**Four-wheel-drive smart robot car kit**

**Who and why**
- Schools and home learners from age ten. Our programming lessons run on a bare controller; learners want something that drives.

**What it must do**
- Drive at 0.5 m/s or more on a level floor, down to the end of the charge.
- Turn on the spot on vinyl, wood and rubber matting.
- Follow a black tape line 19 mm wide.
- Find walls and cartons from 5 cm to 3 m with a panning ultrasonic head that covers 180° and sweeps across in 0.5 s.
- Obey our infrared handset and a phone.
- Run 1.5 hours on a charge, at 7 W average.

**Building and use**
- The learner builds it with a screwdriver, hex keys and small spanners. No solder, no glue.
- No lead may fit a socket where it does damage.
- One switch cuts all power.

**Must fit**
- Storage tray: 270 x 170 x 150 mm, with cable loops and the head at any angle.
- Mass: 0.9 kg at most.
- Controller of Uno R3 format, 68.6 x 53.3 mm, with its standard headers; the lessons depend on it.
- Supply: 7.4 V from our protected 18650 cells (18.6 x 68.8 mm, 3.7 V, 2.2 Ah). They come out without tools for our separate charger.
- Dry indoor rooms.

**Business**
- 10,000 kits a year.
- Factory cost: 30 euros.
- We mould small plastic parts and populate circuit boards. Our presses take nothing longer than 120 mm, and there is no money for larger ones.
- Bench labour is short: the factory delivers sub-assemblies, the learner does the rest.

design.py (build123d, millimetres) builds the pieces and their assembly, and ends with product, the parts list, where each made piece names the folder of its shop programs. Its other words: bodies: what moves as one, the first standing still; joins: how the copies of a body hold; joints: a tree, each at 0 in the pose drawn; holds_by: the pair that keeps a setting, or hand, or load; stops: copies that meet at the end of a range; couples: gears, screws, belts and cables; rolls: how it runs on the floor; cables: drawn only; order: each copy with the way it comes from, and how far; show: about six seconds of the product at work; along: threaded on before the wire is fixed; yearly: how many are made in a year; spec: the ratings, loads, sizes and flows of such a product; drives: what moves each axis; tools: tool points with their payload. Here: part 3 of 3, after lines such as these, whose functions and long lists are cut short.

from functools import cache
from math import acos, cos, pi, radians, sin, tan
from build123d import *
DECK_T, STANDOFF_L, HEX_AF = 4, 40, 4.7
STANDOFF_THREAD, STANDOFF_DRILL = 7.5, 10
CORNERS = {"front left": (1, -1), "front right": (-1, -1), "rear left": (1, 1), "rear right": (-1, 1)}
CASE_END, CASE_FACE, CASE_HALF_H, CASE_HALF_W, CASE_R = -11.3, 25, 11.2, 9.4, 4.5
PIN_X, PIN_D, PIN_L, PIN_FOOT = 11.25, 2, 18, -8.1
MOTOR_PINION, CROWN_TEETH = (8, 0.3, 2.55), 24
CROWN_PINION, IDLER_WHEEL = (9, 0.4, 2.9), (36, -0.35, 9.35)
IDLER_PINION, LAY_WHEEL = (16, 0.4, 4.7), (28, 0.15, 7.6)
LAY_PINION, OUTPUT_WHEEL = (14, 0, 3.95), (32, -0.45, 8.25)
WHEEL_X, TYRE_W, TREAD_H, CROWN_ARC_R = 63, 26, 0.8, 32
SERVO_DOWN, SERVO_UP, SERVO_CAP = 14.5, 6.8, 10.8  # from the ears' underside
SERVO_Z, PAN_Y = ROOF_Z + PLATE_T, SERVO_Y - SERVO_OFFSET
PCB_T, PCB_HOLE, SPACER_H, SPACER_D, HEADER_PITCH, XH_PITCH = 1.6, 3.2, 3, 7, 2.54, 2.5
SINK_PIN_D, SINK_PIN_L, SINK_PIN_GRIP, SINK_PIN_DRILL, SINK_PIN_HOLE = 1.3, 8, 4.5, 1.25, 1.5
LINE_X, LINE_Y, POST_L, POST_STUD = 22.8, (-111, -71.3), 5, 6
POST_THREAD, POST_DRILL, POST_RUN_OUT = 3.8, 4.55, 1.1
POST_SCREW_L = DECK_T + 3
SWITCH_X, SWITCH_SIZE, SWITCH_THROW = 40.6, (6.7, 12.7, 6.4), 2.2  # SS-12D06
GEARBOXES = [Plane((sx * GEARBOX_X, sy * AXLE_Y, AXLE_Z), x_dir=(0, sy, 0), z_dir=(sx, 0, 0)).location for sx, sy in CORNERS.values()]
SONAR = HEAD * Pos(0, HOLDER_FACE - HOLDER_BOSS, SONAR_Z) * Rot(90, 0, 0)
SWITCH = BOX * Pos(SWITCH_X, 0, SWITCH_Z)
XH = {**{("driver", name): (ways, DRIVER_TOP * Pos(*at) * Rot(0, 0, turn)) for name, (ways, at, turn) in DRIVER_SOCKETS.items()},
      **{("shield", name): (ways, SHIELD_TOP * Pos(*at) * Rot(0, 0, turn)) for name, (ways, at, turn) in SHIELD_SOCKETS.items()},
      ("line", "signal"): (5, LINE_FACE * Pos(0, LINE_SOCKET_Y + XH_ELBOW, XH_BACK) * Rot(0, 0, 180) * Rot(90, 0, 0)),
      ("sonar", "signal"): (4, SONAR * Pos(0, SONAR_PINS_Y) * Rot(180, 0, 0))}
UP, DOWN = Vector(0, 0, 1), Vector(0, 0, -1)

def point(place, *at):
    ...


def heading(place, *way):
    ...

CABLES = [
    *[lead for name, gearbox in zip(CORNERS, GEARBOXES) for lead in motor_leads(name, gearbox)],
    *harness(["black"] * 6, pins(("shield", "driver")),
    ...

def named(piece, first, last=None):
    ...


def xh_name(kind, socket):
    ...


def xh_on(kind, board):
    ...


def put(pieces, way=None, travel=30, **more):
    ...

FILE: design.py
def made(folder, material, finish, **more):
    return {"folder": folder, "material": material, "finish": finish, **more}


def bought(name, finish, material, grams, **more):
    return {"bought": name, "finish": finish, "material": material, "grams": grams, **more}


def m3_thread(male, z0, z1):
    return {"male": male, "d": 3, "pitch": 0.5, "from": [0, 0, z0], "to": [0, 0, z1]}


def gearmotor_steps(k, gearbox):
    out, back, two = heading(gearbox, 0, 0, 1), heading(gearbox, 1, 0, 0), (2 * k - 1, 2 * k)
    return [{"group": f"motor {k}", "steps": [put([f"Motor can-{k}", f"Motor end cap-{k}", f"Motor rotor-{k}", *named("Motor magnet", *two), *named("Motor brush", *two)]),
                                               put(f"Motor pinion-{k}", -back, 15)]},
            {"group": f"gearmotor {k}", "steps": [
                put(f"Gearbox case-{k}"), put(f"Gear pin-{k}", out), put(f"Crown gear-{k}", out), put(f"Idler gear-{k}", out), put(f"@motor {k}", out),
                put(f"Lay gear-{k}", out), put(f"Output shaft-{k}", out, 40), put(f"Gearbox cover-{k}", out), put(named("Case screw", *two), out),
                put(f"Motor strap-{k}", back, 35), put(f"Cable tie-{k}", in_place="tied"),
                put(named("Motor screw", *two), out, 40), put(f"Motor block-{k}", -out, 20), put(named("Motor nut", *two), -out, 15)]},
            {"group": f"wheel {k}", "steps": [put(f"Wheel rim-{k}"), put(f"Tyre-{k}", out, 35)]}]


def drive_train(k, name, gearbox):
    """Bodies, hinges and meshes of one wheel drive."""
    out, shaft, pin = list(heading(gearbox, 0, 0, 1)), list(gearbox.position), list(point(gearbox, PIN_X, 0, 0))
    stages = [("wheel", f"Output shaft-{k}", shaft, out, None), ("lay gear", f"Lay gear-{k}", pin, out, -OUTPUT_WHEEL[0] / LAY_PINION[0]),
              ("idler", f"Idler gear-{k}", shaft, out, -LAY_WHEEL[0] / IDLER_PINION[0]), ("crown", f"Crown gear-{k}", pin, out, -IDLER_WHEEL[0] / CROWN_PINION[0]),
              ("rotor", f"Motor pinion-{k}", list(point(gearbox, CASE_FACE, 0, 0)), list(heading(gearbox, 1, 0, 0)), CROWN_TEETH / MOTOR_PINION[0])]
    riders = {"wheel": [f"Wheel rim-{k}", f"Tyre-{k}"], "rotor": [f"Motor rotor-{k}"]}
    return ({f"{name} {stage}": [gear, *riders.get(stage, [])] for stage, gear, *_ in stages},
            [{"name": f"{name} {stage}", "type": "hinge", "on": "chassis", "moves": f"{name} {stage}", "at": at, "axis": axis} for stage, _, at, axis, _ in stages],
            [{"follows": f"{name} {b[0]}", "drive": f"{name} {a[0]}", "ratio": b[4], "between": [b[1], a[1]]} for a, b in zip(stages, stages[1:])])


UNITS = list(zip(range(1, 5), CORNERS, GEARBOXES))
TRAINS = [drive_train(*unit) for unit in UNITS]
SONAR_PARTS = ["Ultrasonic sensor-1", "Sensor crystal-1", *named("Sensor pin", 1, 4), *[f"Transducer {part}-{k}" for part in ("can", "cone", "mesh") for k in (1, 2)]]
TRIMMER_PARTS = ["Trimmer legs-1", "Trimmer body-1", "Trimmer knob-1"]
HEADERS = ["10 way-1", "8 way-1", "8 way-2", "6 way-1"]
MOTOR, SONAR_UNIT, SERVO_UNIT = "brushed DC motor size 130, 6 V 3 W, knurled shaft, with suppression capacitor", "HC-SR04 ultrasonic module 5 V", "SG90 micro servo 5 V with potentiometer, JST XHP-3 plug on its lead"
SWITCH_UNIT, TRIMMER_UNIT, SENSOR_UNIT = "slide switch SS-12D06 G4, 125 V 6 A", "trimmer potentiometer RM-065 10k", "TCRT5000 reflective infrared sensor"
FRONT, BACK = (0, -1, 0), (0, 1, 0)
ON_BOARD = {"Driver board-1": [*xh_on("Socket", "driver"), *named("Motor socket", 1, 4), "Bridge chip-1", *named("Sink pin", 1, 2)],
            "Line board-1": [*xh_on("Socket", "line"), *named("Line sensor", 1, 3), "Trimmer legs-1"],
            "Controller board-1": ["Reset switch-1", "USB socket-1", *["Header socket " + h for h in HEADERS]],
            "Shield board-1": [*xh_on("Socket", "shield"), "Battery socket-1", "Radio socket-1", "Power lamp-1", "Infrared receiver-1", "Guard transistor-1", *["Pin header " + h for h in HEADERS]],
            "Ultrasonic sensor-1": xh_on("Socket", "sonar")}

product = {
    "name": "Four-wheel-drive smart robot car kit",
    "yearly": 10000,
    "pieces": {
        "Lower deck": made("lower_deck", "acrylic", "black plastic"),
        "Upper deck": made("upper_deck", "acrylic", "black plastic"),
        "Servo plate": made("servo_plate", "acrylic", "black plastic"),
        "Motor block": made("motor_block", "aluminium 6061-T6", "aluminium"),
        "Gearbox case": made("gearbox_case", "ABS", "#e3cf1c plastic"),
        "Gearbox cover": made("gearbox_cover", "ABS", "#e3cf1c plastic"),
        "Motor pinion": made("motor_pinion", "acetal (POM)", "white plastic"),
        "Crown gear": made("crown_gear", "acetal (POM)", "white plastic"),
        "Idler gear": made("idler_gear", "acetal (POM)", "white plastic"),
        "Lay gear": made("lay_gear", "acetal (POM)", "white plastic"),
        "Output shaft": made("output_shaft", "acetal (POM)", "white plastic"),
        "Motor strap": made("motor_strap", "TPU", "#9693ad plastic", flexible=True),
        "Wheel rim": made("wheel_rim", "ABS", "#eab308 plastic"),
        "Tyre": made("tyre", "rubber NR", "black rubber"),
        "Servo horn": made("servo_horn", "PA6", "black plastic"),
        "Sensor holder": made("sensor_holder", "ABS", "black plastic"),
        "Battery box": made("battery_box", "ABS", "black plastic"),
        "Battery lid": made("battery_lid", "ABS", "black plastic"),
        "Switch cover": made("switch_cover", "ABS", "black plastic"),
        "Cell contact": made("cell_contact", "brass C260", "nickel"),
        "Cell link": made("cell_link", "brass C260", "nickel"),
        "Cell spring": made("cell_spring", "spring steel", "nickel"),
        "Heat sink": made("heat_sink", "aluminium 6063-T6", "black anodised aluminium"),
        "Controller board": made("controller_board", "FR4", "black plastic"),
        "Shield board": made("shield_board", "FR4", "white plastic"),
        "Driver board": made("driver_board", "FR4", "black plastic"),
        "Line board": made("line_board", "FR4", "black plastic"),
        "Motor can": bought(MOTOR, "zinc steel", "steel", 5),
        "Motor magnet": bought(MOTOR, "dark grey paint", "ferrite", 2),
        "Motor end cap": bought(MOTOR, "black plastic", "PA6", 1),
        "Motor brush": bought(MOTOR, "tin", "phosphor bronze", 0.04),
        "Motor rotor": bought(MOTOR, "steel", "steel", 6.5),
        "Servo case": bought(SERVO_UNIT, "#1238d8 plastic", "PC", 8.2),
        "Servo output": bought(SERVO_UNIT, "white plastic", "acetal (POM)", 0.5),
        "Servo case screw": bought(SERVO_UNIT, "nickel", "steel", 0.08),
        "Ultrasonic sensor": bought(SONAR_UNIT, "#0c3f86 plastic", "FR4", 3.6),
        "Transducer can": bought(SONAR_UNIT, "aluminium", "aluminium", 1.5, inside="black plastic"),
        "Transducer cone": bought(SONAR_UNIT, "aluminium", "aluminium", 0.5),
        "Transducer mesh": bought(SONAR_UNIT, "dark grey paint", "steel", 0.1),
        "Sensor crystal": bought(SONAR_UNIT, "nickel", "steel", 0.4),
        "Sensor pin": bought(SONAR_UNIT, "tin", "brass", 0.01),
        "Radio module": bought("serial Bluetooth module HC-06 5 V", "#dfe6e4 plastic", "FR4", 3.5),
        "Bridge chip": bought("L298N dual H-bridge 46 V 2 A", "black plastic", "copper", 5.5),
        "Line sensor": bought(SENSOR_UNIT, "black plastic", "PC", 0.2),
        "Line emitter": bought(SENSOR_UNIT, "#1f3fa8 plastic", "epoxy", 0.05),
        "Trimmer legs": bought(TRIMMER_UNIT, "tin", "steel", 0.15),
        "Trimmer body": bought(TRIMMER_UNIT, "#3d8fd6 plastic", "PA6", 0.1),
        "Trimmer knob": bought(TRIMMER_UNIT, "white plastic", "PA6", 0.05),
        "USB socket": bought("USB type B socket, right angle", "nickel", "steel", 3.3),
        "Reset switch": bought("tactile switch 5.2 x 5.2", "black plastic", "PA6", 0.1),
        "Reset key": bought("tactile switch 5.2 x 5.2", "#d8452e plastic", "PA6", 0.02),
        "Power lamp": bought("LED 3 mm red 2 V 20 mA", "#e01820 plastic", "epoxy", 0.05),
        "Infrared receiver": bought("infrared receiver 38 kHz 5 V, three leads, 2.54 pitch", "black plastic", "epoxy", 0.3),
        "Guard transistor": bought("P-channel MOSFET 30 V, 0.03 ohm at 4.5 V, DPAK", "black plastic", "epoxy", 0.3),
        **{f"Header socket {n} way": bought(f"socket strip 1 x {n}, 2.54 pitch", "black plastic", "PBT", 0.09 * n) for n in (10, 8, 6)},
        **{f"Pin header {n} way": bought(f"pin header 1 x {n}, 2.54 pitch", "black plastic", "brass", 0.06 * n) for n in (10, 8, 6)},
        "Plug 3 way": bought("JST XH plug XHP-3, 3 A, delivered on the servo's lead", "#efeadf plastic", "PA6", 0.36),
        "Radio socket": bought("tall socket strip 1 x 6, 2.54 pitch", "white plastic", "PBT", 0.6),
        **{f"Socket {n} way": bought(f"JST XH socket B{n}B-XH-A, 3 A", "#efeadf plastic", "PA6", 0.12 * n) for n in (2, 3, 4, 5, 6)},
        "Angled socket": bought("JST XH socket S5B-XH-A, side entry, 3 A", "#efeadf plastic", "PA6", 0.7),
        **{f"Plug {n} way": bought(f"JST XH plug XHP-{n}, 3 A", "#efeadf plastic", "PA6", 0.12 * n) for n in (2, 4, 5, 6)},
        "Battery socket": bought("JST VH header B2P-VH, 10 A", "#efeadf plastic", "PA6", 0.6),
        "Battery plug": bought("JST VH plug VHR-2N, 10 A", "#efeadf plastic", "PA6", 0.8),
        "Motor socket": bought("JST PH socket B2B-PH-K-S, 2 A", "#efeadf plastic", "PA6", 0.12),
        "Motor plug": bought("JST PH plug PHR-2, 2 A", "#efeadf plastic", "PA6", 0.12),
        "Power switch": bought(SWITCH_UNIT, "nickel", "steel", 1.3),
        "Switch slider": bought(SWITCH_UNIT, "black plastic", "PA6", 0.2),
        **{name: bought("cable tie 2.5 x 60", "white plastic", "PA6", 0.1, flexible=True) for name in ("Cable tie", "Lead tie")},
        "Cell 3.7 V 2.2 Ah": bought("lithium-ion cell 18650, 3.7 V 2.2 Ah, button top, with 5 A protection board", "#3f8fd0 plastic", "steel", 47),
        "Deck standoff": bought(f"hexagon standoff M3 x {STANDOFF_L}, tapped at both ends", "brass", "brass", 5.4,
                                threads=[m3_thread(False, 0, STANDOFF_THREAD), m3_thread(False, STANDOFF_L, STANDOFF_L - STANDOFF_THREAD)]),
        "Line post": bought(f"hexagon standoff M3 x {POST_L} with a stud of {POST_STUD}", "brass", "brass", 0.9,
                            threads=[m3_thread(True, -POST_RUN_OUT, -POST_STUD), m3_thread(False, POST_L, POST_L - POST_THREAD)]),
        "Board spacer": bought(f"nylon spacer for M3, {SPACER_D} x {SPACER_H}", "#d8d8d2 plastic", "PA6", 0.1),

        "Sink pin": bought(f"knurled solder pin {SINK_PIN_D} x {SINK_PIN_L}, tinned", "tin", "brass", 0.09),
        "Gear pin": {"bought": f"ISO2338 {PIN_D}x{PIN_L}"},
        **{name: {"bought": f"ISO4762 M3x{length}", "finish": "stainless steel"} for name, length in (
            ("Standoff screw", 10), ("Block screw", 10), ("Plate screw", 10), ("Heat sink screw", 6), ("Board screw", 12), ("Motor screw", 30))},
        **{name: {"bought": "ISO4032 M3"} for name in ("Motor nut", "Board nut", "Post nut", "Box nut", "Plate nut")},
        "Post screw": bought(f"socket cap screw M3 x {POST_SCREW_L}", "stainless steel", "stainless steel", 0.75, threads=[m3_thread(True, 0, -POST_SCREW_L)]),
        "Box screw": {"bought": "ISO7045 M3x10"},
        "Servo screw": {"bought": "ISO7045 M2x10"},
        "Servo nut": {"bought": "ISO4032 M2"},
        "Sensor screw": {"bought": "ISO7045 M1.6x8"},
        "Sensor nut": {"bought": "ISO4032 M1.6"},
        "Case screw": {"bought": "TAPPING 1.7x12"},
        **{name: {"bought": "TAPPING 1.7x5"} for name in ("Cover screw", "Horn screw", "Holder screw")},
    },
    "bodies": {
        "chassis": ["Lower deck-1"],
        **{name: parts for bodies, _, _ in TRAINS for name, parts in bodies.items()},
        "head": ["Servo output-1", "Servo horn-1", "Horn screw-1", "Sensor holder-1", *named("Holder screw", 1, 2), *SONAR_PARTS,
                 *named("Sensor screw", 1, 4), *named("Sensor nut", 1, 4), *xh_on("Socket", "sonar"), *xh_on("Plug", "sonar")],
        "slider": ["Switch slider-1"],
    },
    "joins": [
        *[[f"{a}-{k}", f"{b}-{k}", how] for k in range(1, 5) for a, b, how in (
            ("Motor pinion", "Motor rotor", "press"), ("Wheel rim", "Output shaft", "press"), ("Tyre", "Wheel rim", "snap"),
            ("Motor strap", "Gearbox case", "snap"), ("Motor strap", "Gearbox cover", "snap"), ("Cable tie", "Motor strap", "tie"), ("Motor plug", "Motor socket", "press"))],
        *[[part, board, "solder"] for board, parts in ON_BOARD.items() for part in parts],
        *[[xh_name("Plug", socket), xh_name("Socket", socket), "press"] for socket in XH],
        *[["Pin header " + h, "Header socket " + h, "press"] for h in HEADERS],
        ["Radio module-1", "Radio socket-1", "press"], ["Battery plug-1", "Battery socket-1", "press"],
        *[[pin, "Heat sink-1", "press"] for pin in named("Sink pin", 1, 2)],
        *[[part, "Battery box-1", "snap"] for part in ("Battery lid-1", "Cell link-1", *named("Cell contact", 1, 2))],
        ["Cell spring-1", "Cell link-1", "solder"], ["Cell spring-2", "Cell contact-2", "solder"],
    ],
    "joints": [
        *[joint for _, joints, _ in TRAINS for joint in joints],
        {"name": "head pan", "type": "hinge", "on": "chassis", "moves": "head", "at": [0, PAN_Y, SERVO_Z + SERVO_CAP], "axis": [0, 0, 1], "range": [-90, 90]},
        {"name": "power switch", "type": "slide", "on": "chassis", "moves": "slider", "at": list(point(SWITCH, 0, -SWITCH_THROW / 2, 3.5)), "axis": [0, 1, 0],
         "range": [0, SWITCH_THROW], "holds_by": ["Power switch-1", "Switch slider-1"]},
    ],
    "stops": [{"joint": "power switch", "at": at, "between": ["Switch slider-1", "Power switch-1"]} for at in (0, SWITCH_THROW)],
    "couples": [couple for _, _, couples in TRAINS for couple in couples],
    "rolls": {"along": list(FRONT), "wheels": [[f"{name} wheel", f"Tyre-{k}"] for k, name, _ in UNITS]},
    # a wheel's peak is its gearmotor's own at 6 V; behind the bridge, with all four stalled, it is about 0.05
    "drives": [
        *[{"joint": f"{name} wheel", "by": [f"Motor can-{k}", f"Motor rotor-{k}"], "rated": 0.03, "peak": 0.08, "speed": 1200, "brake": False} for k, name, _ in UNITS],
        {"joint": "head pan", "by": ["Servo case-1", "Servo output-1"], "rated": 0.06, "peak": 0.18, "speed": 500, "brake": False},
    ],
    "tools": [{"on": "Ultrasonic sensor-1", "at": list(point(SONAR, 0, 0, PCB_T)), "payload_kg": 0}],
    "cables": CABLES,
    "order": [
        *[step for k, _, gearbox in UNITS for step in gearmotor_steps(k, gearbox)],
        {"group": "bridge", "steps": [put("Heat sink-1"), put(named("Sink pin", 1, 2), DOWN), put("Bridge chip-1", FRONT), put("Heat sink screw-1", FRONT)]},
        {"group": "driver", "steps": [put("Driver board-1"), put([*xh_on("Socket", "driver"), *named("Motor socket", 1, 4)], UP), put("@bridge", UP)]},
        {"group": "line board", "steps": [
            put("Line board-1"), put(xh_on("Socket", "line"), DOWN), *[put([f"Line sensor-{k}", f"Line emitter-{k}"], DOWN) for k in (1, 2, 3)], put(TRIMMER_PARTS, DOWN),
            put(named("Line post", 1, 4), UP), put(named("Post nut", 1, 4), DOWN)]},
        {"group": "controller", "steps": [put("Controller board-1"), put(["Reset switch-1", "Reset key-1"], UP), put(ON_BOARD["Controller board-1"][1:], UP)]},
        {"group": "shield", "steps": [put("Shield board-1"), put(["Pin header " + h for h in HEADERS], DOWN),
                                      put([*xh_on("Socket", "shield"), "Battery socket-1", "Radio socket-1", "Power lamp-1", "Infrared receiver-1", "Guard transistor-1"], UP)]},
        # springs and leads are soldered to the contacts and the switch on the bench, before these go into the box
        {"group": "link", "steps": [put("Cell link-1"), put("Cell spring-1", (1, 0, 0))]},
        {"group": "minus contact", "steps": [put("Cell contact-2"), put("Cell spring-2", (-1, 0, 0))]},
        {"group": "battery box", "steps": [
            put("Battery box-1"), put("@link", UP), put("@minus contact", UP), put("Cell contact-1", UP), put(["Power switch-1", "Switch slider-1"], UP),
            put("Lead tie-1", in_place="tied"), put("Switch cover-1", UP), put(named("Cover screw", 1, 2), UP)]},
        {"group": "servo", "steps": [
            put("Servo plate-1"), put(["Servo case-1", "Servo output-1", *named("Servo case screw", 1, 4)], UP), put(named("Servo screw", 1, 2), UP), put(named("Servo nut", 1, 2), DOWN)]},
        {"group": "upper deck", "steps": [
            put("Upper deck-1"), put(named("Board spacer", 5, 7), UP), put("@controller", UP), put(named("Board screw", 5, 7), UP), put(named("Board nut", 5, 7), DOWN),
            put("@shield", UP), put("Radio module-1", UP), put("@battery box", UP), put(named("Box screw", 1, 2), UP), put(named("Box nut", 1, 2), DOWN),
            put("@servo", UP), put(named("Plate screw", 1, 3), UP), put(named("Plate nut", 1, 3), DOWN)]},
        {"group": "sensor", "steps": [put(SONAR_PARTS), put(xh_on("Socket", "sonar"), BACK)]},
        put("Lower deck-1"),
        put(named("Board spacer", 1, 4), UP), put("@driver", UP), put(named("Board screw", 1, 4), UP), put(named("Board nut", 1, 4), DOWN),
        *[step for k in range(1, 5) for step in (put(f"@gearmotor {k}", UP), put(named("Block screw", 2 * k - 1, 2 * k), DOWN))],
        put("@line board", DOWN), put(named("Post screw", 1, 4), UP),
        put(named("Standoff screw", 1, 6), DOWN), put(named("Deck standoff", 1, 6), UP),
        put([*xh_on("Plug", "driver"), *named("Motor plug", 1, 4)], UP), put(xh_on("Plug", "line"), BACK, 15),
        put("@upper deck", UP, 60), put(named("Standoff screw", 7, 12), UP),
        put([*xh_on("Plug", "shield"), "Battery plug-1"], UP),
        put("Servo horn-1", UP), put("Horn screw-1", UP), put("Sensor holder-1", UP), put(named("Holder screw", 1, 2), UP),
        put("@sensor", FRONT), put(named("Sensor screw", 1, 4), FRONT), put(named("Sensor nut", 1, 4), BACK, 10), put(xh_on("Plug", "sonar"), BACK, 15),
        *[put(f"@wheel {k}", heading(gearbox, 0, 0, 1)) for k, _, gearbox in UNITS],
        put(named("Cell 3.7 V 2.2 Ah", 1, 2), UP), put("Battery lid-1", UP),
    ],
    "show": [
        {"move": {"roll": 200}, "seconds": 1.5},
        {"move": {"head pan": 90}, "seconds": 0.8}, {"move": {"head pan": -90}, "seconds": 1.4}, {"move": {"head pan": 0}, "seconds": 0.8},
        {"move": {"roll": 0}, "seconds": 1.5},
    ],
    "spec": {"size": [2 * WHEEL_X + TYRE_W, None, None], "grams": 800, "volts": 7.4, "watts": 7, "run_hours": 1.5},
}
